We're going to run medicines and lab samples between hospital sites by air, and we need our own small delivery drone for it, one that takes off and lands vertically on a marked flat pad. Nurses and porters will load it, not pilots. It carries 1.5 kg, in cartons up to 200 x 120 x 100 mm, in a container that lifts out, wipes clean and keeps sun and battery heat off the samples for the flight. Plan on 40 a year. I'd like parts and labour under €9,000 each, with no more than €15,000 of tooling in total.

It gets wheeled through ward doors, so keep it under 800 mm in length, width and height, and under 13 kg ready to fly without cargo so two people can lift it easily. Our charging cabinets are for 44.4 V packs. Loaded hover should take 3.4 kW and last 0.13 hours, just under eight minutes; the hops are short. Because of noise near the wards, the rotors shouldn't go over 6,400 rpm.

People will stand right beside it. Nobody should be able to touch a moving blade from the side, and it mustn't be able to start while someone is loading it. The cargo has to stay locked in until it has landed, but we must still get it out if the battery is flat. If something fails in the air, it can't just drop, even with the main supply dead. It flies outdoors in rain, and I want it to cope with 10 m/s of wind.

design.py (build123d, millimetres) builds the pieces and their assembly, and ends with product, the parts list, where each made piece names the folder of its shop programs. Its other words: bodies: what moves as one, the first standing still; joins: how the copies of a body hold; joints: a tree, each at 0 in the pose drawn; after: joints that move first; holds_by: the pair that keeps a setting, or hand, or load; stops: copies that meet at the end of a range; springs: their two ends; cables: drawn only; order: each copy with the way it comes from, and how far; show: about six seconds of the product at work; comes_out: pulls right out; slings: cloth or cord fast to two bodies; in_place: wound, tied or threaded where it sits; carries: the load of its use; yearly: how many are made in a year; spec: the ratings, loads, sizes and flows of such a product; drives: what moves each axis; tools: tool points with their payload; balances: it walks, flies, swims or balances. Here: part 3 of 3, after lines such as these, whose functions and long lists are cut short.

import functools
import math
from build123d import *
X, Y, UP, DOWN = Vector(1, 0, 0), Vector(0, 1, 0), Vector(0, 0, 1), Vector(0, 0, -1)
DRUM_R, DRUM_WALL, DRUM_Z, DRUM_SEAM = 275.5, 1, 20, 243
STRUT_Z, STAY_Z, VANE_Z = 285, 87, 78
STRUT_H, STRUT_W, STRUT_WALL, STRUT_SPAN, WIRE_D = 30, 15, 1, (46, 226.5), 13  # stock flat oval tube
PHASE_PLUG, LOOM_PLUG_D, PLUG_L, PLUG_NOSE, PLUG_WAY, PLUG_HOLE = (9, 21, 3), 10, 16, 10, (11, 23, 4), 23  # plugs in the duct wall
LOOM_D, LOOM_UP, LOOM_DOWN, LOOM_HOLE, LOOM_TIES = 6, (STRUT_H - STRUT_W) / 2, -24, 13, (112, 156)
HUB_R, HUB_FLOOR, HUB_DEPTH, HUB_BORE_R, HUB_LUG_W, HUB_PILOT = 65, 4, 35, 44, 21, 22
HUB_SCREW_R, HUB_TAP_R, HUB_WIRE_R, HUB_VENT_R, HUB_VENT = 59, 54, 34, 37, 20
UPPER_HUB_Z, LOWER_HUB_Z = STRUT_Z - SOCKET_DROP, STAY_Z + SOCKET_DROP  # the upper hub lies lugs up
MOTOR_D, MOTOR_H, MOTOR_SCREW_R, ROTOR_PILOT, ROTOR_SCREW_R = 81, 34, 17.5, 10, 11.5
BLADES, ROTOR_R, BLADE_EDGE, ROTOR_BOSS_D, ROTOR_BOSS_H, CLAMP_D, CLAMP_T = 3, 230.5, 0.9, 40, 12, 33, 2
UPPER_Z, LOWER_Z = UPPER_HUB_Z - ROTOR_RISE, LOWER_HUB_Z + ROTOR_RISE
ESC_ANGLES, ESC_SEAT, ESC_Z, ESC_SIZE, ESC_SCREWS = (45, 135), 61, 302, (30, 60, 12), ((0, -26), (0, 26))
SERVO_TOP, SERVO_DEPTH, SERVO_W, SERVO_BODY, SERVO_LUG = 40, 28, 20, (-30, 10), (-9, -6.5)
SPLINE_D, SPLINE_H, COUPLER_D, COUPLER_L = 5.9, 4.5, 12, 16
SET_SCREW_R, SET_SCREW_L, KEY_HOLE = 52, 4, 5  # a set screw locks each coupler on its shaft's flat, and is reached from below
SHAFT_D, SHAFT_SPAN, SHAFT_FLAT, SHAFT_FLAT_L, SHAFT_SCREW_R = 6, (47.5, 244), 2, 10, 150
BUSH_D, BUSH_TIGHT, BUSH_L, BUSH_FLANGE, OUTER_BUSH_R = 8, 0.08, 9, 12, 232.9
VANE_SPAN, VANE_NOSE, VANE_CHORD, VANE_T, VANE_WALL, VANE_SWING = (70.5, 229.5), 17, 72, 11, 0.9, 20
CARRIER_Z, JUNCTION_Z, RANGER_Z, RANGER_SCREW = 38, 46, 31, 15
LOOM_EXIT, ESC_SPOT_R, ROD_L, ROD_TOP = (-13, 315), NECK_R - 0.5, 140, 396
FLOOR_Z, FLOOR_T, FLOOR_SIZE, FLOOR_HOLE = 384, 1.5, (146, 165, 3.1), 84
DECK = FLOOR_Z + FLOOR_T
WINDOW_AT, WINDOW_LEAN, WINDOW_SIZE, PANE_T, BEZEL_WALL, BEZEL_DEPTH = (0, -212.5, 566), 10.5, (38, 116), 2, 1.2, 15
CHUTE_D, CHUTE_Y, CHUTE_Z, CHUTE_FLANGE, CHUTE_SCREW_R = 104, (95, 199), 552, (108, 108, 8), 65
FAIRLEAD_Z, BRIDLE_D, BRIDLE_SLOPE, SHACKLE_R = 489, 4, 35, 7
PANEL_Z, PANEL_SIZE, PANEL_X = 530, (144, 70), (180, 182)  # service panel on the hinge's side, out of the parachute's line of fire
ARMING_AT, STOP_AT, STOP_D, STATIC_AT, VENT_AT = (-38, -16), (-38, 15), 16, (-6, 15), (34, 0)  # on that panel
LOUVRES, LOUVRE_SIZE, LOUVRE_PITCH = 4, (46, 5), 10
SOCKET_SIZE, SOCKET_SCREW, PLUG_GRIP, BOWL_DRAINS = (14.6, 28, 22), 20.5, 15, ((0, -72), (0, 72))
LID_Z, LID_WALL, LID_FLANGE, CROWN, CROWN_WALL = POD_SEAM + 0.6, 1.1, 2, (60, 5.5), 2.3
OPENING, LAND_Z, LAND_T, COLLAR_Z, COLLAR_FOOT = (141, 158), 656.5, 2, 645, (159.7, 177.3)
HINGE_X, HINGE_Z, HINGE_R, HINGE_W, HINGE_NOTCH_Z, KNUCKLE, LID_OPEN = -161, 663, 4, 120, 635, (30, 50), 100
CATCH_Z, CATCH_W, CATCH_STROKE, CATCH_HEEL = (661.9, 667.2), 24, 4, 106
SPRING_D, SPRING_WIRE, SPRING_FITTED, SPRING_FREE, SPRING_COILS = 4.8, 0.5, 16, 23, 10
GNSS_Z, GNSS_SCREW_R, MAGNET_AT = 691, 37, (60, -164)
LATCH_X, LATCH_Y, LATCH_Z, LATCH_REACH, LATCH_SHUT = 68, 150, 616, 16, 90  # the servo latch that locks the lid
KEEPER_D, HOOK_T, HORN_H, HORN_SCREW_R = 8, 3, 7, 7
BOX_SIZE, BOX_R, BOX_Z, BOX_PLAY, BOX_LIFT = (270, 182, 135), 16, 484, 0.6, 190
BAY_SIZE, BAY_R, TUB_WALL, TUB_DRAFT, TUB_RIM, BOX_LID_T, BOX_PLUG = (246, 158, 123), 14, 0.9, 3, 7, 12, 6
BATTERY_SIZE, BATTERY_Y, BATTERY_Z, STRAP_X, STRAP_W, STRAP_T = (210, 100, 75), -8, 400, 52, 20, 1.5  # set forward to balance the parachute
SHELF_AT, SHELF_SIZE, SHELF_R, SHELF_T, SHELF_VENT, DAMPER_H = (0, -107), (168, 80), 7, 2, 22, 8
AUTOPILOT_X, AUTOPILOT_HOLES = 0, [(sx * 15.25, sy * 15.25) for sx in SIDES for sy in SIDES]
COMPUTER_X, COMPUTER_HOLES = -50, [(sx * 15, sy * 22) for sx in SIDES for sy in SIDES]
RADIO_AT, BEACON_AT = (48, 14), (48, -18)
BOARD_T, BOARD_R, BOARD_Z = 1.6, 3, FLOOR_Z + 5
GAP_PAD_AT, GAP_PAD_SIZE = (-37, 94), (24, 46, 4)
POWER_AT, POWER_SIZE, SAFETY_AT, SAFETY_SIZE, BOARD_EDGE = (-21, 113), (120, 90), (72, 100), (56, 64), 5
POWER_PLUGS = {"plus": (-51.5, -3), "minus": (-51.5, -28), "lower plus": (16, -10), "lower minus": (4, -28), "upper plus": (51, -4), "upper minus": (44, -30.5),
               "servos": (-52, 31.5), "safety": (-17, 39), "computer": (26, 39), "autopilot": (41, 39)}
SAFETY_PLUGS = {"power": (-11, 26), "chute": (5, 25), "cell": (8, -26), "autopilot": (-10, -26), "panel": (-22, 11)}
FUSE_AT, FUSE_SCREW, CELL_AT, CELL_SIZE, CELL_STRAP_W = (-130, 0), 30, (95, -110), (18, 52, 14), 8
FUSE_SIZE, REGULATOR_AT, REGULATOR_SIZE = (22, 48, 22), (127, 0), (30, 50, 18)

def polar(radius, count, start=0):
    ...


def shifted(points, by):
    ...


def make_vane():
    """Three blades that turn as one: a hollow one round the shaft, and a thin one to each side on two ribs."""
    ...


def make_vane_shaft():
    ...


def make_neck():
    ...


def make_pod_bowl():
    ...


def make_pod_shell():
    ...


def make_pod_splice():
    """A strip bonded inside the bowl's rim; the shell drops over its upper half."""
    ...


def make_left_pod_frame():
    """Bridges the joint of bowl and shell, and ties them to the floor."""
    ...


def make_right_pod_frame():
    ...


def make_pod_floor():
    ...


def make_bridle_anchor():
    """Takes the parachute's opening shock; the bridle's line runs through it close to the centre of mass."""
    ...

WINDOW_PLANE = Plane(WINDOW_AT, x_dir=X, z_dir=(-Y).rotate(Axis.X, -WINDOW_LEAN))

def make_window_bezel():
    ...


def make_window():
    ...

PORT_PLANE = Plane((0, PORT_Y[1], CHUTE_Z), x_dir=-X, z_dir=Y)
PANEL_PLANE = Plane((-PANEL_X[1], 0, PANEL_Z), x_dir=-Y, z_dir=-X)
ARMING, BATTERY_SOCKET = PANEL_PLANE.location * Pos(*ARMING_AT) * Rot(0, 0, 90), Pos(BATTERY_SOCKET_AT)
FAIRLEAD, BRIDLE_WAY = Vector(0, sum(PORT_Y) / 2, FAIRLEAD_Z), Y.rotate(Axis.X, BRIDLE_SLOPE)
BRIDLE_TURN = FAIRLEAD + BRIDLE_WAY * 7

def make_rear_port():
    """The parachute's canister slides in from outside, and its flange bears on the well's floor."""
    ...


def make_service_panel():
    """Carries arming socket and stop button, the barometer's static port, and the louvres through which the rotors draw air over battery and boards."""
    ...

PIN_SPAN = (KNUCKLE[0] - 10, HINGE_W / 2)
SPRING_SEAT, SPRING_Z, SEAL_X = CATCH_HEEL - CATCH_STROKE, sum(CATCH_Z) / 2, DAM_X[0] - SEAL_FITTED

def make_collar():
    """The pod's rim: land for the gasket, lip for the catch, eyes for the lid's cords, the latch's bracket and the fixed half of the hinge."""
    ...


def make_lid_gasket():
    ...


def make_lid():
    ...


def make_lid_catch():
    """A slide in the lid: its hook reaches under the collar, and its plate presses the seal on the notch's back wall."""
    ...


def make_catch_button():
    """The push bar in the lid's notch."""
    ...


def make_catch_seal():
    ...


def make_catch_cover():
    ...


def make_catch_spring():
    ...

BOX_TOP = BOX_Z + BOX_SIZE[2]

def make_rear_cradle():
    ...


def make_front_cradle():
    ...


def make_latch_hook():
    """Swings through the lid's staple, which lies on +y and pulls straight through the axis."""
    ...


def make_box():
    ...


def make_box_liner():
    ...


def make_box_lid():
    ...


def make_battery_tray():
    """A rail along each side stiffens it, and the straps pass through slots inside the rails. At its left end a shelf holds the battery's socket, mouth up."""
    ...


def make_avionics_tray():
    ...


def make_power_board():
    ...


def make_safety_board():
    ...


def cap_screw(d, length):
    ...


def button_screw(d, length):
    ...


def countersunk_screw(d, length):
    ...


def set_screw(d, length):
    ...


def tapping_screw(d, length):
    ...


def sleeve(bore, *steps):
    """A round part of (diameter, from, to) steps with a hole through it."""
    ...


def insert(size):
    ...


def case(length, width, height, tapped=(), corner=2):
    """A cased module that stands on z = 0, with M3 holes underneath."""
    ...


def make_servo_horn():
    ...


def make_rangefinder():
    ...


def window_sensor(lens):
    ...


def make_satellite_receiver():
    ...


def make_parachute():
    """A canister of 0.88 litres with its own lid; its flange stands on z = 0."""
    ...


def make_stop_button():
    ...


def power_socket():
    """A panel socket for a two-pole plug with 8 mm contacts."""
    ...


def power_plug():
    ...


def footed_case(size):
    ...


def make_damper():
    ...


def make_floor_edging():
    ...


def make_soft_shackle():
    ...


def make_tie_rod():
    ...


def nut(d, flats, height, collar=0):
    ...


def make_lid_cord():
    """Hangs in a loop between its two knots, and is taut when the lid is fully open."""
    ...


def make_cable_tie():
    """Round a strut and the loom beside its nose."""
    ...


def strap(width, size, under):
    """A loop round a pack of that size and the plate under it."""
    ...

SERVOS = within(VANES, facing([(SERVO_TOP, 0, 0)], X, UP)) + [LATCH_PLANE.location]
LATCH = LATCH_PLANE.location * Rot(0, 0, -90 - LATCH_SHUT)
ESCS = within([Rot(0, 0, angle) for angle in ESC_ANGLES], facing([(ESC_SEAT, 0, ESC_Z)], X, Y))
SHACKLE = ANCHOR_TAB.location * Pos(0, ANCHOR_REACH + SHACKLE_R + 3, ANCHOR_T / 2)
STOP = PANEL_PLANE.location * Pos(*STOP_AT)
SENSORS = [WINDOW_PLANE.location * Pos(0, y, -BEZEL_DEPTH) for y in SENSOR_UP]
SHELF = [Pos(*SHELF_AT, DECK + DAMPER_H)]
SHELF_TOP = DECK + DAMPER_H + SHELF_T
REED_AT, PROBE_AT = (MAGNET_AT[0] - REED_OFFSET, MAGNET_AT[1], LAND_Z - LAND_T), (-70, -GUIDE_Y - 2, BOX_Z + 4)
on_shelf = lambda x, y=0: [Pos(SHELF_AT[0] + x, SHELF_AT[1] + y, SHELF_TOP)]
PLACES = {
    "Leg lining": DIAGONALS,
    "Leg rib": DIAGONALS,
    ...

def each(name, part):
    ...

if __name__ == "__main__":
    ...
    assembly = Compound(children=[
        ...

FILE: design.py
        *each("Vane bush", sleeve(SHAFT_D + 0.06, (BUSH_D + BUSH_TIGHT, -BUSH_L, 0), (BUSH_FLANGE, 0, 1))),  # Vane bush
        *each("Vane shaft", make_vane_shaft()),  # Vane shaft
        *each("Vane", make_vane()),  # Vane
        Pos(0, 0, JUNCTION_Z) * case(16, 16, 32),  # Tail junction-1
        Pos(0, 0, RANGER_Z) * make_rangefinder(),  # Rangefinder-1
        Location() * make_neck(),  # Neck-1
        Location() * make_pod_bowl(),  # Pod bowl-1
        Location() * make_pod_shell(),  # Pod shell-1
        *each("Left pod frame", make_left_pod_frame()),  # Left pod frame
        *each("Right pod frame", make_right_pod_frame()),  # Right pod frame
        *each("Pod splice", make_pod_splice()),  # Pod splice
        Pos(0, 0, FLOOR_Z) * make_pod_floor(),  # Pod floor-1
        Pos(0, 0, FLOOR_Z) * make_floor_edging(),  # Floor edging-1
        Location() * make_bridle_anchor(),  # Bridle anchor-1
        SHACKLE * make_soft_shackle(),  # Soft shackle-1
        *each("Tie rod", make_tie_rod()),  # Tie rod
        *each("Lock nut", nut(4, 7, 3.2, 1.8)),  # Lock nut
        Pos(*GAP_PAD_AT, DECK) * case(*GAP_PAD_SIZE, corner=0.6),  # Thermal pad-1
        *each("Cable tie", make_cable_tie()),  # Cable tie
        Location() * make_window_bezel(),  # Window bezel-1
        WINDOW_PLANE.offset(-PANE_T).location * make_window(),  # Window-1
        SENSORS[0] * window_sensor(11),  # Docking camera-1
        SENSORS[1] * window_sensor(9),  # Distance sensor-1
        Location() * make_rear_port(),  # Rear port-1
        PORT_PLANE.location * make_parachute(),  # Parachute-1
        Location() * make_service_panel(),  # Service panel-1
        ARMING * power_socket(),  # Arming socket-1
        ARMING * power_plug(),  # Arming plug-1
        STOP * make_stop_button(),  # Stop button-1
        STOP * Pos(0, 0, PANEL_X[0] - PANEL_X[1] - 3) * nut(STOP_D, 19, 3),  # Button nut-1
        PANEL_PLANE.location * Pos(*VENT_AT, PANEL_X[0] - PANEL_X[1]) * Rot(180, 0, 0) * case(LOUVRE_SIZE[0] + 10, LOUVRES * LOUVRE_PITCH + 5, 1),  # Vent-1
        Location() * make_collar(),  # Collar-1
        Pos(0, 0, LAND_Z) * make_lid_gasket(),  # Lid gasket-1
        Pos(REED_AT) * Rot(180, 0, 0) * case(23, 6, 6, corner=1),  # Lid switch-1
        Location() * make_lid(),  # Lid-1
        *each("Hinge pin", sleeve(0, (3, 0, PIN_SPAN[1] - PIN_SPAN[0]))),  # Hinge pin
        Location() * make_lid_catch(),  # Lid catch-1
        Location() * make_catch_button(),  # Catch button-1
        Plane((SEAL_X, 0, SPRING_Z), x_dir=Y, z_dir=X).location * make_catch_seal(),  # Catch seal-1
        *each("Lid cord", make_lid_cord()),  # Lid cord
        Location() * make_catch_cover(),  # Catch cover-1
        Plane((SPRING_SEAT, 0, SPRING_Z), z_dir=X).location * make_catch_spring(),  # Catch spring-1
        Pos(*MAGNET_AT, LID_Z) * sleeve(0, (6, 0, 3)),  # Magnet-1
        Pos(0, 0, GNSS_Z) * make_satellite_receiver(),  # Satellite receiver-1
        Location() * make_front_cradle(),  # Front cradle-1
        Location() * make_rear_cradle(),  # Rear cradle-1
        LATCH * make_servo_horn(),  # Servo horn-1
        LATCH * Pos(0, 0, HORN_H) * make_latch_hook(),  # Latch hook-1
        Plane(PROBE_AT, x_dir=X, z_dir=-Y).location * case(16, 10, 5, corner=1),  # Thermometer-1
        Pos(0, 0, BOX_Z) * make_box(),  # Box-1
        Pos(0, 0, BOX_TOP) * make_box_liner(),  # Box liner-1
        Pos(0, 0, BOX_TOP + TUB_WALL) * make_box_lid(),  # Box lid-1
        Location() * make_battery_tray(),  # Battery tray-1
        Pos(0, BATTERY_Y, BATTERY_Z) * case(*BATTERY_SIZE, corner=6),  # Battery-1
        BATTERY_SOCKET * power_socket(),  # Battery socket-1
        BATTERY_SOCKET * power_plug(),  # Battery plug-1
        *each("Battery strap", strap(STRAP_W, BATTERY_SIZE, 2)),  # Battery strap
        Pos(*FUSE_AT, DECK) * footed_case(FUSE_SIZE),  # Fuse holder-1
        Pos(*REGULATOR_AT, DECK) * footed_case(REGULATOR_SIZE),  # Servo regulator-1
        Pos(*CELL_AT, DECK) * case(*CELL_SIZE),  # Backup cell-1
        Pos(*CELL_AT, DECK) * strap(CELL_STRAP_W, CELL_SIZE, FLOOR_T),  # Tie-1
        Pos(*POWER_AT, BOARD_Z) * make_power_board(),  # Power board-1
        Pos(*SAFETY_AT, BOARD_Z) * make_safety_board(),  # Safety board-1
        *each("Damper", make_damper()),  # Damper
        SHELF[0] * make_avionics_tray(),  # Avionics tray-1
        on_shelf(AUTOPILOT_X)[0] * case(42, 42, 16, AUTOPILOT_HOLES),  # Flight controller-1
        on_shelf(COMPUTER_X)[0] * case(42, 56, 20, COMPUTER_HOLES),  # Computer-1
        on_shelf(*RADIO_AT)[0] * case(40, 28, 11),  # Radio-1
        on_shelf(*BEACON_AT)[0] * case(30, 22, 9),  # Beacon-1
        *each("Insert M3", insert(3)),  # Insert M3
        *each("Insert M4", insert(4)),  # Insert M4
        *each("Clinch nut", sleeve(3, (4.2, -0.9, 0), (6.3, 0, 1.5))),  # Clinch nut
        *each("Standoff", sleeve(3, (4.2, 0, BOARD_Z - FLOOR_Z))),  # Standoff
        *each("Rib screw", cap_screw(4, 12)),  # Rib screw
        *each("Pad screw", tapping_screw(2.9, 9.5)),  # Pad screw
        *each("Drum screw", button_screw(3, 6)),  # Drum screw
        *each("Fitting screw, nylon patch", cap_screw(3, 12)),  # Fitting screw, nylon patch
        *each("Hub screw, thread lock", cap_screw(4, 12)),  # Hub screw, thread lock
        *each("Controller screw", button_screw(3, 12)),  # Controller screw
        *each("Guard screw", tapping_screw(2.9, 13)),  # Guard screw
        *each("Rotor screw, thread lock", cap_screw(3, 20)),  # Rotor screw, thread lock
        *each("Carrier screw", button_screw(3, 8)),  # Carrier screw
        *each("Servo screw", tapping_screw(2.9, 9.5)),  # Servo screw
        *each("Vane screw, thread lock", countersunk_screw(3, 8)),  # Vane screw, thread lock
        *each("Coupler screw, thread lock", set_screw(3, SET_SCREW_L)),  # Coupler screw, thread lock
        *each("Sensor screw", tapping_screw(2.2, 6.5)),  # Sensor screw
        *each("Floor screw", button_screw(4, 10)),  # Floor screw
        *each("Deck screw", button_screw(3, 8)),  # Deck screw
        *each("Board screw", button_screw(3, 6)),  # Board screw
        *each("Tray screw", button_screw(3, 6)),  # Tray screw
        *each("Hook screw, thread lock", button_screw(3, 6)),  # Hook screw, thread lock
        *each("Parachute screw", button_screw(3, 8)),  # Parachute screw
        *each("Socket screw", tapping_screw(2.9, 9.5)),  # Socket screw
        *each("Lid screw", tapping_screw(2.9, 9.5)),  # Lid screw
        *each("Cradle screw", tapping_screw(2.9, 13)),  # Cradle screw
        *each("Horn screw", button_screw(3, 8)),  # Horn screw
    ])


# ---------------------------------------------------------------- product
def named(name, first=1, last=None):
    """The names of a run of copies."""
    return [f"{name}-{k}" for k in range(first, (last or len(PLACES[name])) + 1)]


def way_of(copy, axis=UP):
    name, _, number = copy.rpartition("-")
    turn = Rot(PLACES[name][int(number) - 1].orientation)
    return [round(v, 4) + 0.0 for v in (turn * Pos(axis)).position]


def put(copies, way=None, travel=30, axis=UP):
    """Steps that bring copies from way, or each along an axis of its own."""
    copies, steps = [copies] if isinstance(copies, str) else copies, {}
    for copy in copies:
        steps.setdefault(tuple(way_of(copy, axis) if way is None else way), []).append(copy)
    return [{"put": some, "from": list(way), "travel": travel} for way, some in steps.items()]


def group(name, first, steps, way, travel):
    """Builds a group aside on its first copy, then fits it."""
    return [{"group": name, "steps": [{"put": [first]}, *steps]}, *put(f"@{name}", way, travel)]


def unit(copies, way, travel):
    return [{"put": copies, "from": list(way), "travel": travel}]


def post_inserts(name, k):
    """The inserts of one post."""
    if name == "Vane post":
        return named("Insert M3", 5 * k - 4, 5 * k)
    return named("Insert M3", 18 + 3 * k, 20 + 3 * k) + named("Insert M4", 2 * k - 1, 2 * k)


def rotor_copies(k):
    """Propeller, clamp and screws, in the order of fitting."""
    return [[("Upper propeller-1", "Lower propeller-1")[k - 1]], [f"Rotor clamp-{k}"], named("Rotor screw, thread lock", 4 * k - 3, 4 * k)]


def rotor_steps(k, way, travel):
    return [step for copies in rotor_copies(k) for step in put(copies, way, travel)]


def rotor_body(k):
    return [f"Motor bell-{k}"] + [copy for copies in rotor_copies(k) for copy in copies]


def servo_steps(k):
    way = way_of(f"Servo-{k}")
    return unit([f"Servo-{k}", f"Servo output-{k}"], way, 70) + put(named("Servo screw", 4 * k - 3, 4 * k))


def course(corners, most):
    """(corner's number, point, direction) along a line through the corners, each rounded as widely as its legs allow, up to the radius most."""
    legs = [b - a for a, b in zip(corners, corners[1:])]
    ways = [leg.normalized() for leg in legs]
    halves = [0, *(math.radians(a.get_angle(b)) / 2 for a, b in zip(ways, ways[1:])), 0]
    room = [leg.length / max(math.tan(a) + math.tan(b), 0.001) for leg, a, b in zip(legs, halves, halves[1:])]
    stations = [(0, corners[0], ways[0])]
    for k in range(1, len(legs)):
        radius, before, after = min(0.98 * room[k - 1], 0.98 * room[k], most), ways[k - 1], ways[k]
        reach, rise = radius * math.tan(halves[k]), radius * (1 / math.cos(halves[k]) - 1)
        stations += [(k, corners[k] - before * reach, before), (k, corners[k] + (after - before).normalized() * rise, (before + after).normalized()),
                     (k, corners[k] + after * reach, after)]
    return [*stations, (len(legs), corners[-1], ways[-1])]


def cable(d, finish, *corners, cores=1, on=(), pins=()):
    """Cables round corners; several cores lie side by side. on: the bodies of the first corners, if not the frame; pins: each core's place in the first plug."""
    side, rows = Vector(pins[0] if pins else (1, 0.1)), [[] for _ in range(cores)]
    for n, (k, point, way) in enumerate(course([Vector(p) for p in corners], 20 + 3 * d)):
        side = (side - way * side.dot(way)).normalized()
        spread = [side * u + way.cross(side) * v for u, v in polar({1: 0, 2: 0.54, 3: 0.62}[cores] * d, cores)]
        for row, aside in zip(rows, pins if pins and n < 3 else spread):
            row.append([on[k] if k < len(on) else "frame", [round(c, 2) for c in point + Vector(aside)], [round(c, 3) for c in way]])
    finishes = finish if isinstance(finish, tuple) else (finish,) * cores
    return [{"d": d, "finish": f"{colour} rubber", "through": row} for colour, row in zip(finishes, rows)]


def round_duct(*stations):
    """Points from (angle, radius, height)."""
    return [(*polar(r, 1, angle)[0], z) for angle, r, z in stations]


def down_the_wall(s, z):
    """From the post behind the rear strut, at the height z, down the hollow wall to the plug of the stay on the side s."""
    return round_duct((90, 251, z), (90 - s * 3, 263, z), (90 - s * 14, 265, z), (90 - s * 31, 265, STAY_Z), (90 - s * 45, 265, STAY_Z), (90 - s * 45, STRUT_SPAN[1] + PLUG_L, STAY_Z))


def local(place, *points):
    return [(place * Pos(point)).position for point in points]


def plug(board_at, plugs, name, height=7, rise=16):
    """The top of a board's socket, and a point above it."""
    x, y = shifted([plugs[name]], board_at)[0]
    return [(x, y, BOARD_Z + BOARD_T + height + up) for up in (0, rise)]


def module(x, y, height):
    """A socket on top of a module of the avionics tray, and a point above it."""
    return [(SHELF_AT[0] + x, SHELF_AT[1] + y, SHELF_TOP + height + up) for up in (0, 14)]


def past_battery(x, z):
    """From the rear of the pod to its front, beside the battery."""
    return [(x, 58, z), (x, -74, z)]


power = functools.partial(plug, POWER_AT, POWER_PLUGS)
safety = functools.partial(plug, SAFETY_AT, SAFETY_PLUGS)
lug = lambda name: power(name, 9)[0]
regulator = lambda x, y: [(REGULATOR_AT[0] + x, REGULATOR_AT[1] + y, DECK + REGULATOR_SIZE[2] + up) for up in (0, 18)]
made = lambda folder, material, finish, **more: {"folder": folder, "material": material, "finish": finish, **more}
printed = lambda folder, finish="black plastic": made(folder, "PA12", finish)
bought = lambda name, grams, finish="black plastic", **more: {"bought": name, "grams": grams, "finish": finish, **more}
tapped = lambda d, points, depth, z=0: [{"male": False, "d": d, "pitch": {3: 0.5, 4: 0.7, 16: 1}[d], "from": [x, y, z], "to": [x, y, z + depth]} for x, y in points]

GREY, GLOSS, DARK = "#c6c9cc paint", "#0d0e0f paint", "#1b1d22 paint"
ALUMINIUM = "aluminium 6061-T6"
MOTOR = "brushless outrunner motor 72 x 18 stator, 170 rpm/V, 44 V 2400 W, sealed bearings, position sensed by its controller"
PROPELLER = "balanced one-piece carbon propeller, three blades, 461 x 356 pitch, 8000 rpm"
SERVO = "low-profile bus servo 8 V 1.6 N m, metal gears 250:1, two ball bearings, magnetic encoder, sealed"
POWER_SOCKET = "8 mm two-pole panel socket with two pilot contacts, 110 A, 300 A peak"
STOP_BUTTON = "latching stop button 16 mm, sealed, two break contacts 3 A, with lamp"
two_pins = lambda pitch: ((pitch / 2, 0), (-pitch / 2, 0))
FRAMES = named("Left pod frame") + named("Right pod frame") + named("Pod splice")
VANE_NAMES = ("pitch vane right", "roll vane rear", "pitch vane left", "roll vane front")
ESC_BACK, CRAWL_Z, LOOM_AT = -ESC_SIZE[2], DECK + 6.5, (-(STRUT_W + LOOM_D) / 2, STRUT_Z + LOOM_UP)
PHASES, POLES, SIGNALS = ("red", "yellow", "black"), ("red", "black"), ("white", "black")
vanes = lambda pitch, roll: dict(zip(VANE_NAMES, (pitch, roll, -pitch, -roll)))

product = {
    "name": "Ducted coaxial medical delivery drone",
    "yearly": 40,
    "balances": True,
    "pieces": {
        "Leg ring": made("leg_ring", "ASA", GREY),
        "Leg lining": made("leg_lining", "ASA", "black plastic"),
        "Leg rib": printed("leg_rib"),
        "Duct liner": made("duct_liner", "ASA", "black plastic"),
        "Stiffening ring": made("stiffening_ring", "ASA", "black plastic"),
        "Vane post": printed("vane_post"),
        "Leg post": printed("leg_post"),
        "Drum band": made("drum_band", "ASA", GLOSS),
        "Drum shell": made("drum_shell", "ASA", GLOSS),
        "Strut": made("strut", "aluminium 6063-T6", DARK),
        "Strut fitting": printed("strut_fitting"),
        "Stay fitting": printed("stay_fitting"),
        "Motor hub": made("motor_hub", ALUMINIUM, "aluminium", threads=tapped(3, polar(HUB_TAP_R, 4, 45), HUB_FLOOR)),
        "Intake guard": printed("intake_guard"),
        "Rotor clamp": made("rotor_clamp", ALUMINIUM, "aluminium"),
        "Servo carrier": printed("servo_carrier"),
        "Tail cone": printed("tail_cone"),
        "Vane shaft": made("vane_shaft", ALUMINIUM, "aluminium"),
        "Vane": printed("vane", "dark grey plastic"),
        "Neck": printed("neck", "#14171f plastic"),
        "Pod bowl": made("pod_bowl", "ASA", GREY),
        "Pod shell": made("pod_shell", "ASA", GREY),
        "Left pod frame": printed("left_pod_frame"),
        "Right pod frame": printed("right_pod_frame"),
        "Pod splice": made("pod_splice", "ASA", "black plastic"),
        "Pod floor": made("pod_floor", "aluminium 5052-H32", "aluminium"),
        "Window bezel": printed("window_bezel", GREY),
        "Window": made("window", "PC", "#17191c plastic"),
        "Rear port": printed("rear_port", GREY),
        "Service panel": printed("service_panel", GREY),
        "Bridle anchor": made("bridle_anchor", "aluminium 5052-H32", "aluminium"),
        "Collar": printed("collar", GREY),
        "Lid gasket": made("lid_gasket", "foam", "black rubber"),
        "Lid": printed("lid", GREY),
        "Lid catch": printed("lid_catch"),
        "Catch button": printed("catch_button", GREY),
        "Catch seal": made("catch_seal", "foam", "black rubber"),
        "Catch cover": printed("catch_cover"),
        "Catch spring": made("catch_spring", "stainless steel 304", "stainless steel"),
        "Front cradle": printed("front_cradle"),
        "Rear cradle": printed("rear_cradle"),
        "Latch hook": made("latch_hook", ALUMINIUM, "aluminium"),
        "Box": made("box", "foam", "#e9ebec plastic"),
        "Box liner": made("box_liner", "PETG", "white plastic"),
        "Box lid": made("box_lid", "foam", "#e9ebec plastic"),
        "Battery tray": printed("battery_tray"),
        "Avionics tray": made("avionics_tray", "phenolic laminate", "#30332f plastic"),
        "Power board": made("power_board", "FR4", "green plastic"),
        "Safety board": made("safety_board", "FR4", "green plastic"),
        "Motor stator": bought(MOTOR, 225, "copper", threads=tapped(4, polar(MOTOR_SCREW_R, 4, 45), 10)),
        "Motor bell": bought(MOTOR, 145, DARK, threads=tapped(3, polar(ROTOR_SCREW_R, 4, 45), -6.5, MOTOR_H)),
        "Motor controller": bought("sealed brushless motor controller 60 V 80 A with heat sink and opto-isolated input", 75, DARK, threads=tapped(3, ESC_SCREWS, -7)),
        "Upper propeller": bought(f"{PROPELLER}, anticlockwise", 80, "#26282b plastic"),
        "Lower propeller": bought(f"{PROPELLER}, clockwise", 80, "#26282b plastic"),
        "Phase socket": bought("keyed three-pole socket, 5 mm contacts, 80 A", 9),

        "Phase plug": bought("keyed three-pole plug, 5 mm contacts, 80 A", 8),
        "Loom socket": bought("keyed three-pole socket, 2 mm contacts, 15 A", 5),
        "Loom plug": bought("keyed three-pole plug, 2 mm contacts, 15 A", 2),
        "Grommet": bought("split rubber grommet 13 x 6", 0.5, "black rubber", material="rubber EPDM"),
        "Servo regulator": bought("servo regulator 60 V to 8 V 20 A, with fused bus outlets of 15 A and 4 A", 45, "aluminium"),
        "Servo": bought(SERVO, 48),
        "Servo output": bought(SERVO, 3, "steel", threads=tapped(3, [(0, 0)], -7, SPLINE_H)),
        "Vane coupler": bought("servo coupler, 25-tooth spline to 6 mm D-bore", 4, "aluminium", material=ALUMINIUM, threads=[
            {"male": False, "d": 3, "pitch": 0.5, "from": [-COUPLER_D / 2, 0, SET_SCREW_R - SERVO_TOP], "to": [-SHAFT_FLAT, 0, SET_SCREW_R - SERVO_TOP]}]),
        "Servo horn": bought("servo disc horn, 25-tooth spline", 3, "aluminium", material=ALUMINIUM, threads=tapped(3, polar(HORN_SCREW_R, 2), 3, 4)),
        "Vane bush": bought("flanged polymer plain bush 6 x 8 x 10", 0.5, "#d9c98a plastic", material="acetal (POM)"),
        "Foot pad": bought("screw-on polyurethane bumper foot 12 x 6", 1, "black rubber", material="TPU"),
        "Tail junction": bought("potted six-way servo bus junction 8 V 15 A, with a 3 A resettable fuse in each outlet", 13),
        "Rangefinder": bought("laser rangefinder sensor 8 V 0.4 W, sealed", 8),
        "Docking camera": bought("camera module with lens 5 V 1 W", 14),
        "Distance sensor": bought("time-of-flight distance sensor 5 V 0.5 W", 9),
        "Satellite receiver": bought("RTK satellite receiver with antenna and compass 5 V 1 W", 55, "white plastic"),
        "Flight controller": bought("flight controller with two inertial units and ported barometer 5 V 2 W", 38, "#d9641e plastic", threads=tapped(3, AUTOPILOT_HOLES, 6)),
        "Computer": bought("mission computer with mobile data modem 5 V 7 W", 75, "aluminium", threads=tapped(3, COMPUTER_HOLES, 6)),
        "Radio": bought("backup radio module 868 MHz 5 V 1 W", 18),
        "Beacon": bought("remote identification beacon 5 V 0.2 W", 8),
        "Thermometer": bought("cargo temperature sensor", 2),
        "Lid switch": bought("cased reed switch", 2),
        "Magnet": {"bought": "MAGNET 6x3"},
        "Parachute": bought("spring-ejected rescue parachute for 15 kg in a lidded canister, with 7.4 V release coil", 400, GREY),
        "Arming socket": bought(POWER_SOCKET, 22),
        "Battery socket": bought(POWER_SOCKET, 22),
        "Battery plug": bought("8 mm two-pole plug with two pilot contacts, 110 A, 300 A peak", 20),
        "Stop button": bought(STOP_BUTTON, 16, "red plastic", threads=[{**tapped(STOP_D, [(0, 0)], -9)[0], "male": True}]),
        "Button nut": bought("panel nut M16 x 1", 1, threads=tapped(STOP_D, [(0, 0)], 3)),
        "Arming plug": bought("8 mm anti-spark arming plug with pilot loop, the main switch, 110 A, 300 A peak", 20),
        "Vent": bought("self-adhesive water-repellent filter mesh 56 x 45", 1),
        "Battery": bought("lithium battery pack 12S 44.4 V 12.5 Ah with protection and thermistor", 3000, "#2f5fa8 plastic"),
        "Battery strap": bought("hook-and-loop battery strap 20 x 400", 7, "black fabric", material="fabric", flexible=True),
        "Tie": bought("hook-and-loop tie 8 x 160", 1, "black fabric", material="fabric", flexible=True),
        "Cable tie": bought("nylon cable tie 3.6 x 140", 0.3, material="PA6", flexible=True),
        "Lid cord": bought("braided polyester cord 3 mm, knotted at both ends", 1.5, "black fabric", material="fabric", flexible=True),
        "Soft shackle": bought("soft shackle of braided polyethylene cord 4 mm, 15 kN", 2, "#e07b1a fabric", material="fabric", flexible=True),
        "Floor edging": bought("self-adhesive rubber edging for 1.5 mm sheet, cut to length", 2.5, "black rubber", material="rubber EPDM"),
        "Thermal pad": bought("silicone thermal gap pad 3 W/mK, 24 x 46 x 4", 12, "grey rubber", material="silicone"),
        "Wire bush": bought("nylon edge bush 13 x 11 x 4", 0.2, material="PA6"),
        "Fuse holder": bought("covered MIDI fuse holder with fuse 58 V 100 A", 32),
        "Backup cell": bought("lithium backup battery 7.4 V 0.45 Ah with protection and thermistor", 26, "#2f5fa8 plastic"),
        "Damper": bought("rubber bobbin damper 8 x 8, M3 stud and M3 hole", 2, "black rubber",
                         threads=[{**tapped(3, [(0, 0)], -5)[0], "male": True}, *tapped(3, [(0, 0)], -5, DAMPER_H)]),
        "Hinge pin": {"bought": "ISO2338 3x40", "material": "stainless steel 304"},
        "Tie rod": {"bought": "ROD M4x140", "material": "stainless steel 304", "finish": "stainless steel"},
        "Lock nut": {"bought": "ISO10511 M4", "material": "stainless steel 304", "finish": "stainless steel"},
        "Insert M3": {"bought": "INSERT M3x5"},
        "Insert M4": {"bought": "INSERT M4x8"},
        "Clinch nut": {"bought": "CLINCH M3"},
        "Standoff": {"bought": "STANDOFF M3x5"},
        **{name: {"bought": size, "material": "stainless steel 304", "finish": "stainless steel"} for size, names in {
            "ISO4762 M3x12": ("Fitting screw, nylon patch",),
            "ISO4762 M3x20": ("Rotor screw, thread lock",),
            "ISO4762 M4x12": ("Rib screw", "Hub screw, thread lock"),
            "ISO7380 M3x6": ("Drum screw", "Board screw", "Tray screw", "Hook screw, thread lock"),
            "ISO7380 M3x8": ("Carrier screw", "Deck screw", "Horn screw", "Parachute screw"),
            "ISO7380 M3x12": ("Controller screw",),
            "ISO7380 M4x10": ("Floor screw",),
            "ISO10642 M3x8": ("Vane screw, thread lock",),
            f"ISO4026 M3x{SET_SCREW_L}": ("Coupler screw, thread lock",),
            "TAPPING 2.9x9.5": ("Pad screw", "Servo screw", "Socket screw", "Lid screw"),
            "TAPPING 2.9x13": ("Guard screw", "Cradle screw"),
            "TAPPING 2.2x6.5": ("Sensor screw",)}.items() for name in names},
    },
    "bodies": {
        "frame": ["Duct liner-1"],
        "upper rotor": rotor_body(1),
        "lower rotor": rotor_body(2),
        **{name: [f"{piece}-{k}" for piece in ("Vane", "Vane shaft", "Vane coupler", "Servo output", "Vane screw, thread lock", "Coupler screw, thread lock")]
           for k, name in enumerate(VANE_NAMES, 1)},
        "latch": ["Latch hook-1", "Servo horn-1", "Servo output-5", "Horn screw-1", *named("Hook screw, thread lock")],
        "lid": ["Lid-1", "Catch cover-1", "Catch spring-1", "Magnet-1", "Satellite receiver-1", *named("Lid screw")],
        "catch": ["Lid catch-1", "Catch button-1", "Catch seal-1"],
        "box": ["Box-1", "Box liner-1", "Box lid-1"],
    },
    # Of the joins called press, inserts are set with heat, nuts and standoffs are self-clinching, couplers are splined,
    # and plugs, grommets and the box's lid hold by friction and come off by hand
    # Of those called glue, vent, edging, thermal pad, radio and beacon stick by their own backing or by foam tape; straps called tied close by hook and loop
    # Adhesive fills the play round the window's bezel, the rear port and the hinge block, and every machine screw has a nylon patch or thread lock
    "joins": [
        *[[copy, "Duct liner-1", "glue"] for name in ("Stiffening ring", "Vane post", "Leg post") for copy in named(name)],
        *[[copy, "Drum band-1", "glue"] for name in ("Vane post", "Leg post") for copy in named(name)],
        *[[f"Leg lining-{k}", copy, "glue"] for k in range(1, 5) for copy in ("Leg ring-1", f"Leg rib-{k}")],
        *[[copy, f"{name}-{k}", "press"] for name in ("Vane post", "Leg post") for k in range(1, 5) for copy in post_inserts(name, k)],
        *[[copy, "Neck-1", "press"] for copy in (*named("Insert M4", 9, 20), "Grommet-1")],
        *[[copy, "Tail cone-1", "press"] for copy in named("Insert M4", 21)],
        *[[f"Vane bush-{k}", f"Vane post-{k}", "press"] for k in range(1, 5)],
        *[[strut, fitting, "glue"] for strut, fitting in zip(named("Strut"), named("Strut fitting") + named("Stay fitting"))],
        *[[strut, f"Motor hub-{k // 4 + 1}", "glue"] for k, strut in enumerate(named("Strut"))],
        *[[bush, seat, "glue"] for bush, seat in zip(named("Wire bush"), ["Motor hub-1"] * 2 + ["Motor hub-2"] * 3 + ["Bridle anchor-1"])],
        *[join for socket, strut in (("Phase socket-1", "Strut-2"), ("Phase socket-2", "Strut-5"), ("Loom socket-1", "Strut-6"))
          for join in ([socket, strut, "glue"], [socket.replace("socket", "plug"), socket, "press"])],
        ["Grommet-2", "Strut fitting-2", "press"],
        *[[f"Vane coupler-{k}", f"Servo output-{k}", "press"] for k in range(1, 5)],
        ["Tail junction-1", "Servo carrier-1", "glue"],
        *[[copy, "Pod floor-1", "press"] for copy in named("Clinch nut") + named("Standoff")],
        *[["Pod bowl-1", copy, "glue"] for copy in ("Neck-1", "Pod shell-1")],
        *[[copy, half, "glue"] for copy in FRAMES for half in ("Pod bowl-1", "Pod shell-1")],
        *[[copy, "Pod shell-1", "glue"] for copy in ("Window bezel-1", "Rear port-1", "Service panel-1", "Collar-1")],
        ["Window-1", "Window bezel-1", "glue"],
        *[[copy, "Rear port-1", "press"] for copy in named("Insert M3", 33)],
        ["Vent-1", "Service panel-1", "glue"],
        ["Arming plug-1", "Arming socket-1", "press"],
        ["Battery plug-1", "Battery socket-1", "press"],
        *[[copy, "Collar-1", "glue"] for copy in ("Lid gasket-1", "Lid switch-1", *named("Hinge pin"))],
        ["Magnet-1", "Lid-1", "glue"],
        *[[copy, "Lid catch-1", "glue"] for copy in ("Catch button-1", "Catch seal-1")],
        *[[cord, copy, "tie"] for cord in named("Lid cord") for copy in ("Collar-1", "Lid-1")],
        ["Soft shackle-1", "Wire bush-6", "tie"],
        *[[copy, "Strut-2", "tie"] for copy in named("Cable tie")],
        *[[copy, "Pod floor-1", "glue"] for copy in ("Floor edging-1", "Thermal pad-1")],
        ["Thermometer-1", "Front cradle-1", "glue"],
        *[["Tie-1", copy, "tie"] for copy in ("Backup cell-1", "Pod floor-1")],
        *[[copy, "Avionics tray-1", "glue"] for copy in ("Radio-1", "Beacon-1")],
        *[[band, copy, "tie"] for band in named("Battery strap") for copy in ("Battery-1", "Battery tray-1")],
        ["Box liner-1", "Box-1", "glue"],
        ["Box lid-1", "Box liner-1", "press"],
    ],
    "joints": [
        {"name": "upper rotor", "type": "hinge", "on": "frame", "moves": "upper rotor", "at": [0, 0, UPPER_Z + (ROTOR_BOSS_H + MOTOR_H) / 2], "axis": [0, 0, 1]},
        {"name": "lower rotor", "type": "hinge", "on": "frame", "moves": "lower rotor", "at": [0, 0, LOWER_Z - (ROTOR_BOSS_H + MOTOR_H) / 2], "axis": [0, 0, -1]},
        *[{"name": name, "type": "hinge", "on": "frame", "moves": name, "at": list(SERVOS[k].position), "axis": way_of(f"Servo-{k + 1}"),
           "range": [-VANE_SWING, VANE_SWING]} for k, name in enumerate(VANE_NAMES)],
        {"name": "latch", "type": "hinge", "on": "frame", "moves": "latch", "at": [LATCH_X, LATCH_Y, LATCH_Z], "axis": [-1, 0, 0], "range": [0, LATCH_SHUT]},
        {"name": "lid", "type": "hinge", "on": "frame", "moves": "lid", "at": [HINGE_X, 0, HINGE_Z], "axis": [0, -1, 0], "range": [0, LID_OPEN],
         "after": {"catch": CATCH_STROKE}, "holds_by": "hand"},
        {"name": "catch", "type": "slide", "on": "lid", "moves": "catch", "at": [CATCH_HEEL, 0, SPRING_Z], "axis": [-1, 0, 0], "range": [0, CATCH_STROKE]},
        {"name": "box", "type": "slide", "on": "frame", "moves": "box", "at": [0, 0, BOX_Z], "axis": [0, 0, 1], "range": [0, BOX_LIFT], "comes_out": True,
         "after": {"catch": CATCH_STROKE, "lid": LID_OPEN}, "holds_by": "hand"},  # on the ground; in flight the locked lid holds it down
    ],
    "stops": [
        {"joint": "catch", "at": 0, "between": ["Lid catch-1", "Lid-1"]},
        {"joint": "catch", "at": CATCH_STROKE, "between": ["Lid catch-1", "Catch cover-1"]},
        {"joint": "box", "at": 0, "between": ["Box-1", "Front cradle-1"]},
    ],
    "slings": [[cord, "frame", "lid"] for cord in named("Lid cord")],
    "springs": [{"copy": "Catch spring-1", "from": ["lid", [SPRING_SEAT, 0, SPRING_Z]], "to": ["catch", [SPRING_SEAT + SPRING_FITTED, 0, SPRING_Z]]}],
    "drives": [
        *[{"joint": name, "by": [f"Motor stator-{k}", f"Motor bell-{k}"], "rated": 2.8, "peak": 4.4, "speed": 38400} for k, name in enumerate(("upper rotor", "lower rotor"), 1)],
        *[{"joint": name, "by": [f"Servo-{k}", f"Servo output-{k}"], "rated": 0.6, "peak": 1.6, "speed": 500} for k, name in enumerate((*VANE_NAMES, "latch"), 1)],
    ],
    "tools": [{"on": "Box liner-1", "at": [0, 0, BOX_TOP - BAY_SIZE[2] + 1], "payload_kg": 1.5}],
    "carries": [{"on": ["Box liner-1"], "newtons": 15}],
    # Rails:
    #   44.4 V, 90 A in loaded hover, 108 A at full power, 150 A for seconds: battery > its plug > 100 A fuse > arming plug > power board (8 AWG, two-hole lugs),
    #     whose shunts, 60 A fuses and cut-off MOSFETs feed each motor controller (10 AWG, M5 lugs).
    #   8 V, 20 A: power board (7 A fuse, XT30) > servo regulator > white loom (16 AWG) > tail junction > four vane servos, 12 A if all stall, and rangefinder;
    #     regulator > latch servo. Each servo has a fuse of its own.
    #   12 V: power board > gate drivers and safety board, and nothing else.  5 V, 4 A: power board > flight controller and computer.
    #   7.4 V: backup cell > safety board > stop button > pilot loop of the arming plug > safety board > release coil.
    # Each motor has three phase leads from its 80 A controller, which a signal lead from the flight controller commands; the lower motor's have a plug at each end of the duct wall.
    # Servos and rangefinder share the flight controller's bus by way of the regulator; satellite receiver, radio and beacon hang on the flight controller, and a hose joins its
    # barometer to the static port; camera, distance sensor, thermometer, lid switch and the battery's thermistor (by the pilot contacts of its plug) hang on the computer.
    # Stop: the button opens the MOSFETs by one contact and the release coil's supply by the other, and is lit while the coil is live. Pulling the arming plug isolates both batteries.
    # The safety board precharges the motor rail through resistors before it closes the MOSFETs, which it does only with the lid shut and locked.
    # In flight, on losing the heartbeat, it opens them and then releases the parachute. Both batteries are unplugged and charged outside the craft.
    # Signal leads, the loom and the servos' bus wires are drawn with fewer cores than they have, lugs, small plugs and the ties inside the pod not at all
    "cables": [
        *[lead for colour, x in zip(POLES, (2.4, -3.8)) for lead in cable(6, colour, *local(BATTERY_SOCKET, (22, x - 42, 10), (x, x - 40, 10), (x, -13.7, 10)))],
        *cable(6, "red", *local(BATTERY_SOCKET, (0, -14, -15), (0, -44, -15)), (FUSE_AT[0], -44, DECK + 12), (FUSE_AT[0], -FUSE_SIZE[1] / 2, DECK + 12)),
        *cable(6, "red", (FUSE_AT[0], FUSE_SIZE[1] / 2, DECK + 12), (FUSE_AT[0], 46, DECK + 12), (-150, 44, 430), *local(ARMING, (-35, -6, -16), (-7.3, -6, -16))),
        *cable(6, "red", *local(ARMING, (-7.3, 6, -16), (-45, 6, -16)), (-150, 110, 430), (-112, 110, lug("plus")[2]), lug("plus")),
        *cable(6, "black", *local(BATTERY_SOCKET, (0, 14, -15), (0, 38, -15)), (-100, 72, lug("minus")[2]), lug("minus")),
        *cable(5.5, "red", lug("upper plus"), (47, 74, 400), (45, 42, CRAWL_Z), *local(ESCS[0], (-3.2, 90, -37), (-3.2, 20, -37), (-3.2, 20, ESC_BACK))),
        *cable(5.5, "black", lug("upper minus"), (39, 74, 400), (39, 45, CRAWL_Z), *local(ESCS[0], (3.2, 90, -37), (3.2, 20, -37), (3.2, 20, ESC_BACK))),
        *cable(5.5, "red", lug("lower plus"), (-47, 80, 400), (-45, 42, CRAWL_Z), *local(ESCS[1], (3.2, 90, -37), (3.2, 20, -37), (3.2, 20, ESC_BACK))),
        *cable(5.5, "black", lug("lower minus"), (-39, 74, 400), (-39, 45, CRAWL_Z), *local(ESCS[1], (-3.2, 90, -37), (-3.2, 20, -37), (-3.2, 20, ESC_BACK))),
        *cable(4, PHASES, *local(ESCS[0], (7, 0, ESC_BACK), (7, 0, -37)), (HUB_WIRE_R, 0, 294), (HUB_WIRE_R, 0, UPPER_HUB_Z - HUB_FLOOR), cores=3),
        *cable(4, PHASES, *local(ESCS[1], (7, 4, ESC_BACK), (7, 4, -42)), (0, 8, STRUT_Z), (0, STRUT_SPAN[1] - PLUG_L, STRUT_Z), cores=3),
        *cable(4, PHASES, (0, STRUT_SPAN[1] + PLUG_L, STRUT_Z), *down_the_wall(1, STRUT_Z), cores=3),
        *cable(4, PHASES, *round_duct((45, STRUT_SPAN[1] - PLUG_L, STAY_Z), (45, HUB_WIRE_R + 16, STAY_Z), (45, HUB_WIRE_R - 5, STAY_Z - 1), (45, HUB_WIRE_R, LOWER_HUB_Z + HUB_FLOOR)), cores=3),
        *cable(LOOM_D, "white", (REGULATOR_AT[0] - REGULATOR_SIZE[0] / 2, -8, CRAWL_Z), (14, -8, CRAWL_Z), (2, 4, 335), *[(LOOM_EXIT[0], y, LOOM_EXIT[1]) for y in (44, 80)],
               *[(LOOM_AT[0], y, LOOM_AT[1]) for y in (LOOM_TIES[0] - 14, LOOM_TIES[1] + 9)], (-7, 181, 310), (20, 196, 299), (14, 202, 266),
               (0, 216, STRUT_Z + LOOM_DOWN), *down_the_wall(-1, STRUT_Z + LOOM_DOWN)),
        *cable(LOOM_D, "white", *round_duct((135, STRUT_SPAN[1] - PLUG_L, STAY_Z), (135, 42, STAY_Z), (135, 26, STAY_Z + 11), (135, 0, STAY_Z + 11), (135, 0, JUNCTION_Z + 32))),
        *[lead for a in range(0, 360, 90) for lead in cable(1.4, POLES, *round_duct((a, 6, JUNCTION_Z + 32), (a, 6.5, VANE_Z + 17), (a, 18, VANE_Z + 17), (a, 18, VANE_Z + 10)), cores=2)],
        *cable(1.2, POLES, (0, 0, JUNCTION_Z), (0, 0, RANGER_Z + 6), cores=2),
        *[lead for s, esc in zip((1, -1), ESCS) for lead in cable(1.3, SIGNALS, *module(s * 8, 15, 16), (s * 9, -63.5, 425), (s * 10, -64.5, BATTERY_Z - 1), (s * 10, -64.5, CRAWL_Z - 3), (s * 24, -24, CRAWL_Z - 1),
                                                                  *local(esc, (-s * 12, 26, -28), (-s * 12, 26, ESC_BACK)), cores=2)],
        *cable(2.2, POLES, *power("servos", 12), (-40, 172, 428), (70, 168, 430), (113, 130, 430), (90, 92, 428), (118, 50, 426), *regulator(0, 18)[::-1], cores=2, pins=two_pins(5)),
        *cable(1.5, ("white", *POLES), *regulator(8, 8), (152, 70, 450), (125, 145, 500), (108, LATCH_Y, 600), (108, LATCH_Y, 640), *local(SERVOS[4], (24, 0, -22), (10, 0, -22)), cores=3),
        *cable(1.3, SIGNALS, *regulator(0, -18), (111, -70, 426), (60, -80, 426), *module(16, 10, 16)[::-1], cores=2),
        *cable(3, "red", *power("computer"), (60, 156, 446), *past_battery(112, 446), (-30, -74, 446), *module(COMPUTER_X + 8, 14, 20)[::-1]),
        *cable(3.5, "black", *power("autopilot"), (62, 150, 439), *past_battery(112, 439), (40, -100, 439), *module(6, 2, 16)[::-1]),
        *cable(2.4, "black", *power("safety"), (-10, 138, 418), *safety("power")[::-1]),
        *cable(2.4, "grey", *safety("autopilot"), *past_battery(112, 433), (50, -88, 432), *module(14, 4, 16)[::-1]),
        *cable(1.4, POLES, *safety("cell"), *past_battery(112, 453), (CELL_AT[0], -82, 440), *[(CELL_AT[0], CELL_AT[1] + 20, DECK + CELL_SIZE[2] + up) for up in (14, 0)], cores=2, pins=two_pins(5)),
        *cable(1.4, ("yellow", "black"), *safety("chute", 11), (30, 128, 470), (30, 128, CHUTE_Z - 42.5), cores=2, pins=two_pins(3.96)),
        *cable(4, "grey", *safety("panel"), (10, 112, 424), (-60, 122, 426), (-150, 122, 460), (-152, 70, 545), *local(STOP, (-7.5, 0, -15))),
        *cable(1.4, POLES, *local(STOP, (0, 0, -20), (0, 0, -31)), *local(ARMING, (0, 0, -31), (0, 0, -SOCKET_SIZE[2])), cores=2),
        *cable(5, "white", *local(PANEL_PLANE.location, (*STATIC_AT, -9), (*STATIC_AT, -28)), (-156, -60, 520), (-140, -128, 470), (-10, -142, 452), (0, -125, 440), module(0, -18, 16)[0]),  # the barometer's hose
        *cable(BRIDLE_D, "#e07b1a", (0, BRIDLE_TURN.Y, CHUTE_Z - CHUTE_D / 2), BRIDLE_TURN,
               SHACKLE.position + BRIDLE_WAY * (SHACKLE_R + BRIDLE_D / 2)),
        *[lead for k, place in enumerate(SENSORS) for lead in cable(2.4, "black", *local(place, (0, 0, -10), (0, 0, -22)),
                                                                    (-22 - 8 * k, -164, 530 - 14 * k), (-46 + 8 * k, -122, 470), *module(COMPUTER_X + 8 * k, -20, 20)[::-1])],
        *cable(1.2, SIGNALS, (REED_AT[0], REED_AT[1], REED_AT[2] - 6), (REED_AT[0], REED_AT[1], 540), (-20, -116, 462), *module(COMPUTER_X + 14, -8, 20)[::-1], cores=2),
        *cable(1.2, SIGNALS, (PROBE_AT[0], PROBE_AT[1] - 5, PROBE_AT[2]), (PROBE_AT[0], PROBE_AT[1] - 15, PROBE_AT[2]), *module(COMPUTER_X - 12, -8, 20)[::-1], cores=2),
        *cable(2.4, "grey", *local(BATTERY_SOCKET, (-7.3, 0, -15), (-18, 0, -15)), (-138, -58, 437), (-90, -72, 434), *module(COMPUTER_X - 10, 20, 20)[::-1]),
        *cable(3, "black", (-22, -22, GNSS_Z + 2), (-32, -34, GNSS_Z + 1), (-38, -136, 684), (-40, -141, 664), (-39, -141, 640), (-38, -142, 556), (-63, -144, 556),
               (-64, -148, 648), (-86, -148, 648), (-86, -150, 520), (-50, -146, 476), (-12, -126, 456), *module(-10, -14, 16)[::-1], on=("lid",) * 4),  # a loop between the cord's eyes lets the lid open
        *[lead for y, (x, at), height in ((-4, RADIO_AT, 11), (-14, BEACON_AT, 9)) for lead in cable(2, "black", *module(14, y, 16), *module(x - 8, at, height)[::-1])],
        *cable(2, "black", *module(-15, -5, 16), *module(COMPUTER_X + 15, 4, 20)[::-1]),
    ],
    # Cables are laid and plugged between these steps, before the cover over them goes on
    "order": [
        {"put": ["Duct liner-1"]},
        *put("Stiffening ring-1", UP, 100), *put("Stiffening ring-2", UP, 30),
        *[step for name in ("Vane post", "Leg post") for k in range(1, 5)
          for step in group(f"{name.lower()} {k}", f"{name}-{k}", put(post_inserts(name, k), travel=15), way_of(f"{name}-{k}", X), 40)],
        *put(named("Leg rib"), UP, 40), *put(named("Rib screw"), travel=45),
        *put(named("Leg lining"), axis=X, travel=60), *put("Leg ring-1", UP, 350),
        *group("upper spider", "Motor hub-1", [
            *put(named("Wire bush", 1, 2), travel=12), *put(named("Strut", 1, 4), axis=X), *put("Phase socket-1"), *put(named("Strut fitting"), axis=X),
            *unit(["Motor stator-1", "Motor bell-1"], DOWN, 30), *put(named("Hub screw, thread lock", 1, 4), travel=60),
            *group("neck", "Neck-1", [*put(named("Insert M4", 9, 20), travel=30), *put("Grommet-1"),
                                      *put(named("Motor controller"), travel=20, axis=DOWN), *put(named("Controller screw"))], UP, 75),
            *put(named("Hub screw, thread lock", 9, 14), travel=50), *put(named("Tie rod"), UP, 150), *put(named("Lock nut", 1, 2), travel=40),
            *put("Grommet-2"), *put(named("Intake guard"), DOWN, 40), *put(named("Guard screw"))], UP, 150),
        *put(named("Fitting screw, nylon patch", 1, 16), travel=20), {"put": named("Cable tie"), "in_place": "tied"}, *rotor_steps(1, DOWN, 240),
        *group("lower spider", "Motor hub-2", [
            *put(named("Wire bush", 3, 5), travel=12), *put(named("Strut", 5), axis=X), *put(["Phase socket-2", "Loom socket-1"]), *put(named("Stay fitting"), axis=X),
            *unit(["Motor stator-2", "Motor bell-2"], UP, 20), *put(named("Hub screw, thread lock", 5, 8), travel=50),
            *group("carrier", "Servo carrier-1", put("Tail junction-1", UP, 65), DOWN, 45), *put(named("Carrier screw"), travel=70),
            *[step for k in range(1, 5) for step in servo_steps(k)], *put(named("Vane coupler")),
            *group("tail cone", "Tail cone-1", [*put(named("Insert M4", 21)), *put("Rangefinder-1", UP, 90), *put(named("Sensor screw", 1, 2), travel=85)], DOWN, 80),
            *put(named("Hub screw, thread lock", 15)), *rotor_steps(2, UP, 40)], DOWN, 190),
        *put(named("Fitting screw, nylon patch", 17), travel=20), *put(named("Phase plug") + named("Loom plug"), travel=45),
        *put(named("Vane bush"), travel=15), *put(named("Vane"), DOWN, 85), *put(named("Vane shaft"), travel=230, axis=X), *put(named("Vane screw, thread lock"), travel=15),
        *put(named("Coupler screw, thread lock"), travel=60),
        *put("Drum band-1", DOWN, 330), *put("Drum shell-1", DOWN, 245), *put(named("Drum screw")),
        *put(named("Foot pad"), DOWN), *put(named("Pad screw")),
        *put("Pod bowl-1", UP, 50),
        *group("floor", "Pod floor-1", [*put(named("Clinch nut")), *put(named("Standoff"), DOWN), *put("Thermal pad-1", UP), {"put": ["Floor edging-1"], "in_place": "wound"}], UP, 90),  # the edging is pushed on bit by bit
        *put(named("Floor screw"), travel=90), *[step for copy in FRAMES for step in put(copy, UP, 90)],
        *put(["Fuse holder-1", "Servo regulator-1", "Backup cell-1", "Power board-1", "Safety board-1"], UP, 95),
        *group("anchor", "Bridle anchor-1", put("Wire bush-6", travel=12), UP, 90), *put(named("Lock nut", 3), travel=90),
        *group("battery tray", "Battery tray-1", [*put("Battery socket-1", UP), *put(named("Socket screw", 3))], UP, 95),
        {"put": ["Tie-1"], "in_place": "tied"}, *put(named("Deck screw", 1, 12), travel=95), *put(named("Board screw"), travel=90), *put(named("Damper"), travel=95),
        *group("avionics", "Avionics tray-1", [*put(["Flight controller-1", "Computer-1", "Radio-1", "Beacon-1"], UP), *put(named("Tray screw", 1, 8))], UP, 90),
        *put(named("Tray screw", 9), travel=90),
        *group("front cradle", "Front cradle-1", put("Thermometer-1", -Y), UP, 100), *put("Rear cradle-1", UP, 120),
        *put(named("Deck screw", 13), travel=200), *put(named("Cradle screw"), travel=90),
        *group("pod shell", "Pod shell-1", [
            *group("rear port", "Rear port-1", put(named("Insert M3", 33), travel=45), -Y, 50),
            *group("collar", "Collar-1", [*servo_steps(5), *put("Servo horn-1", -X), *put("Horn screw-1"), *put("Latch hook-1", -X), *put(named("Hook screw, thread lock")),
                                          *put("Lid switch-1", DOWN)], DOWN, 220), *put("Lid gasket-1", UP),
            *group("window", "Window bezel-1", [*put("Window-1", WINDOW_PLANE.z_dir), *put(["Docking camera-1", "Distance sensor-1"], -WINDOW_PLANE.z_dir), *put(named("Sensor screw", 3))], Y, 50),
            *group("service panel", "Service panel-1", [*put(["Arming socket-1", "Stop button-1"], -X, 50), *put(named("Socket screw", 1, 2), travel=40),
                                                        *put(["Button nut-1", "Vent-1"], X)], X, 50)], UP, 140),
        *put("Parachute-1", Y, 140), *put(named("Parachute screw"), travel=45), {"put": ["Soft shackle-1"], "in_place": "tied"},
        *put("Battery-1", UP, 280), {"put": named("Battery strap"), "in_place": "tied"}, *put("Battery plug-1", UP, 230), *put("Arming plug-1", -X, 40),
        *group("box", "Box-1", [*put("Box liner-1", UP, 130), *put("Box lid-1", UP)], UP, BOX_LIFT),
        {"group": "lid", "steps": [{"put": ["Lid-1"]}, *put(["Satellite receiver-1", "Magnet-1"], DOWN, 50),
                                   {"group": "catch", "steps": [{"put": ["Lid catch-1"]}, *put("Catch seal-1", X)]}, {"put": ["@catch"], "path": [[-10.5, 0, 0], [0, 0, -30]]},
                                   *put("Catch button-1", X), *put("Catch spring-1", DOWN), *put("Catch cover-1", DOWN), *put(named("Lid screw"), travel=50)]},
        {"put": ["@lid"], "path": [[-2.7, 0, 0], [0, 0, 40]]},
        *put(named("Hinge pin"), travel=45), {"put": named("Lid cord"), "in_place": "tied"},
    ],
    "show": [
        {"move": {"catch": CATCH_STROKE}, "seconds": 0.2},
        {"move": {"lid": LID_OPEN}, "seconds": 0.7},
        {"move": {"box": BOX_LIFT}, "seconds": 0.7},
        {"move": {"box": 0}, "seconds": 0.6},
        {"move": {"lid": 0}, "seconds": 0.7},
        {"move": {"catch": 0, "latch": LATCH_SHUT}, "seconds": 0.3},
        *[{"move": {"upper rotor": 900 * k, "lower rotor": 900 * k, **vanes(pitch * VANE_SWING, roll * VANE_SWING)}, "seconds": 0.7, "steady": True}
          for k, (pitch, roll) in enumerate(((1, 0), (0, 1), (-1, 0), (0, -1), (0, 0)), 1)],
    ],
    "spec": {"grams": 10000, "size": [709, 709, 709], "volts": 44.4, "watts": 3400, "run_hours": 0.13, "use": "outdoor", "rpm": 6400,
             "flows": [{"of": "air", "bar": 0.005, "in": [150, 60, STRUT_Z + 40], "out": [150, 60, DRUM_Z + 5]}]},
}
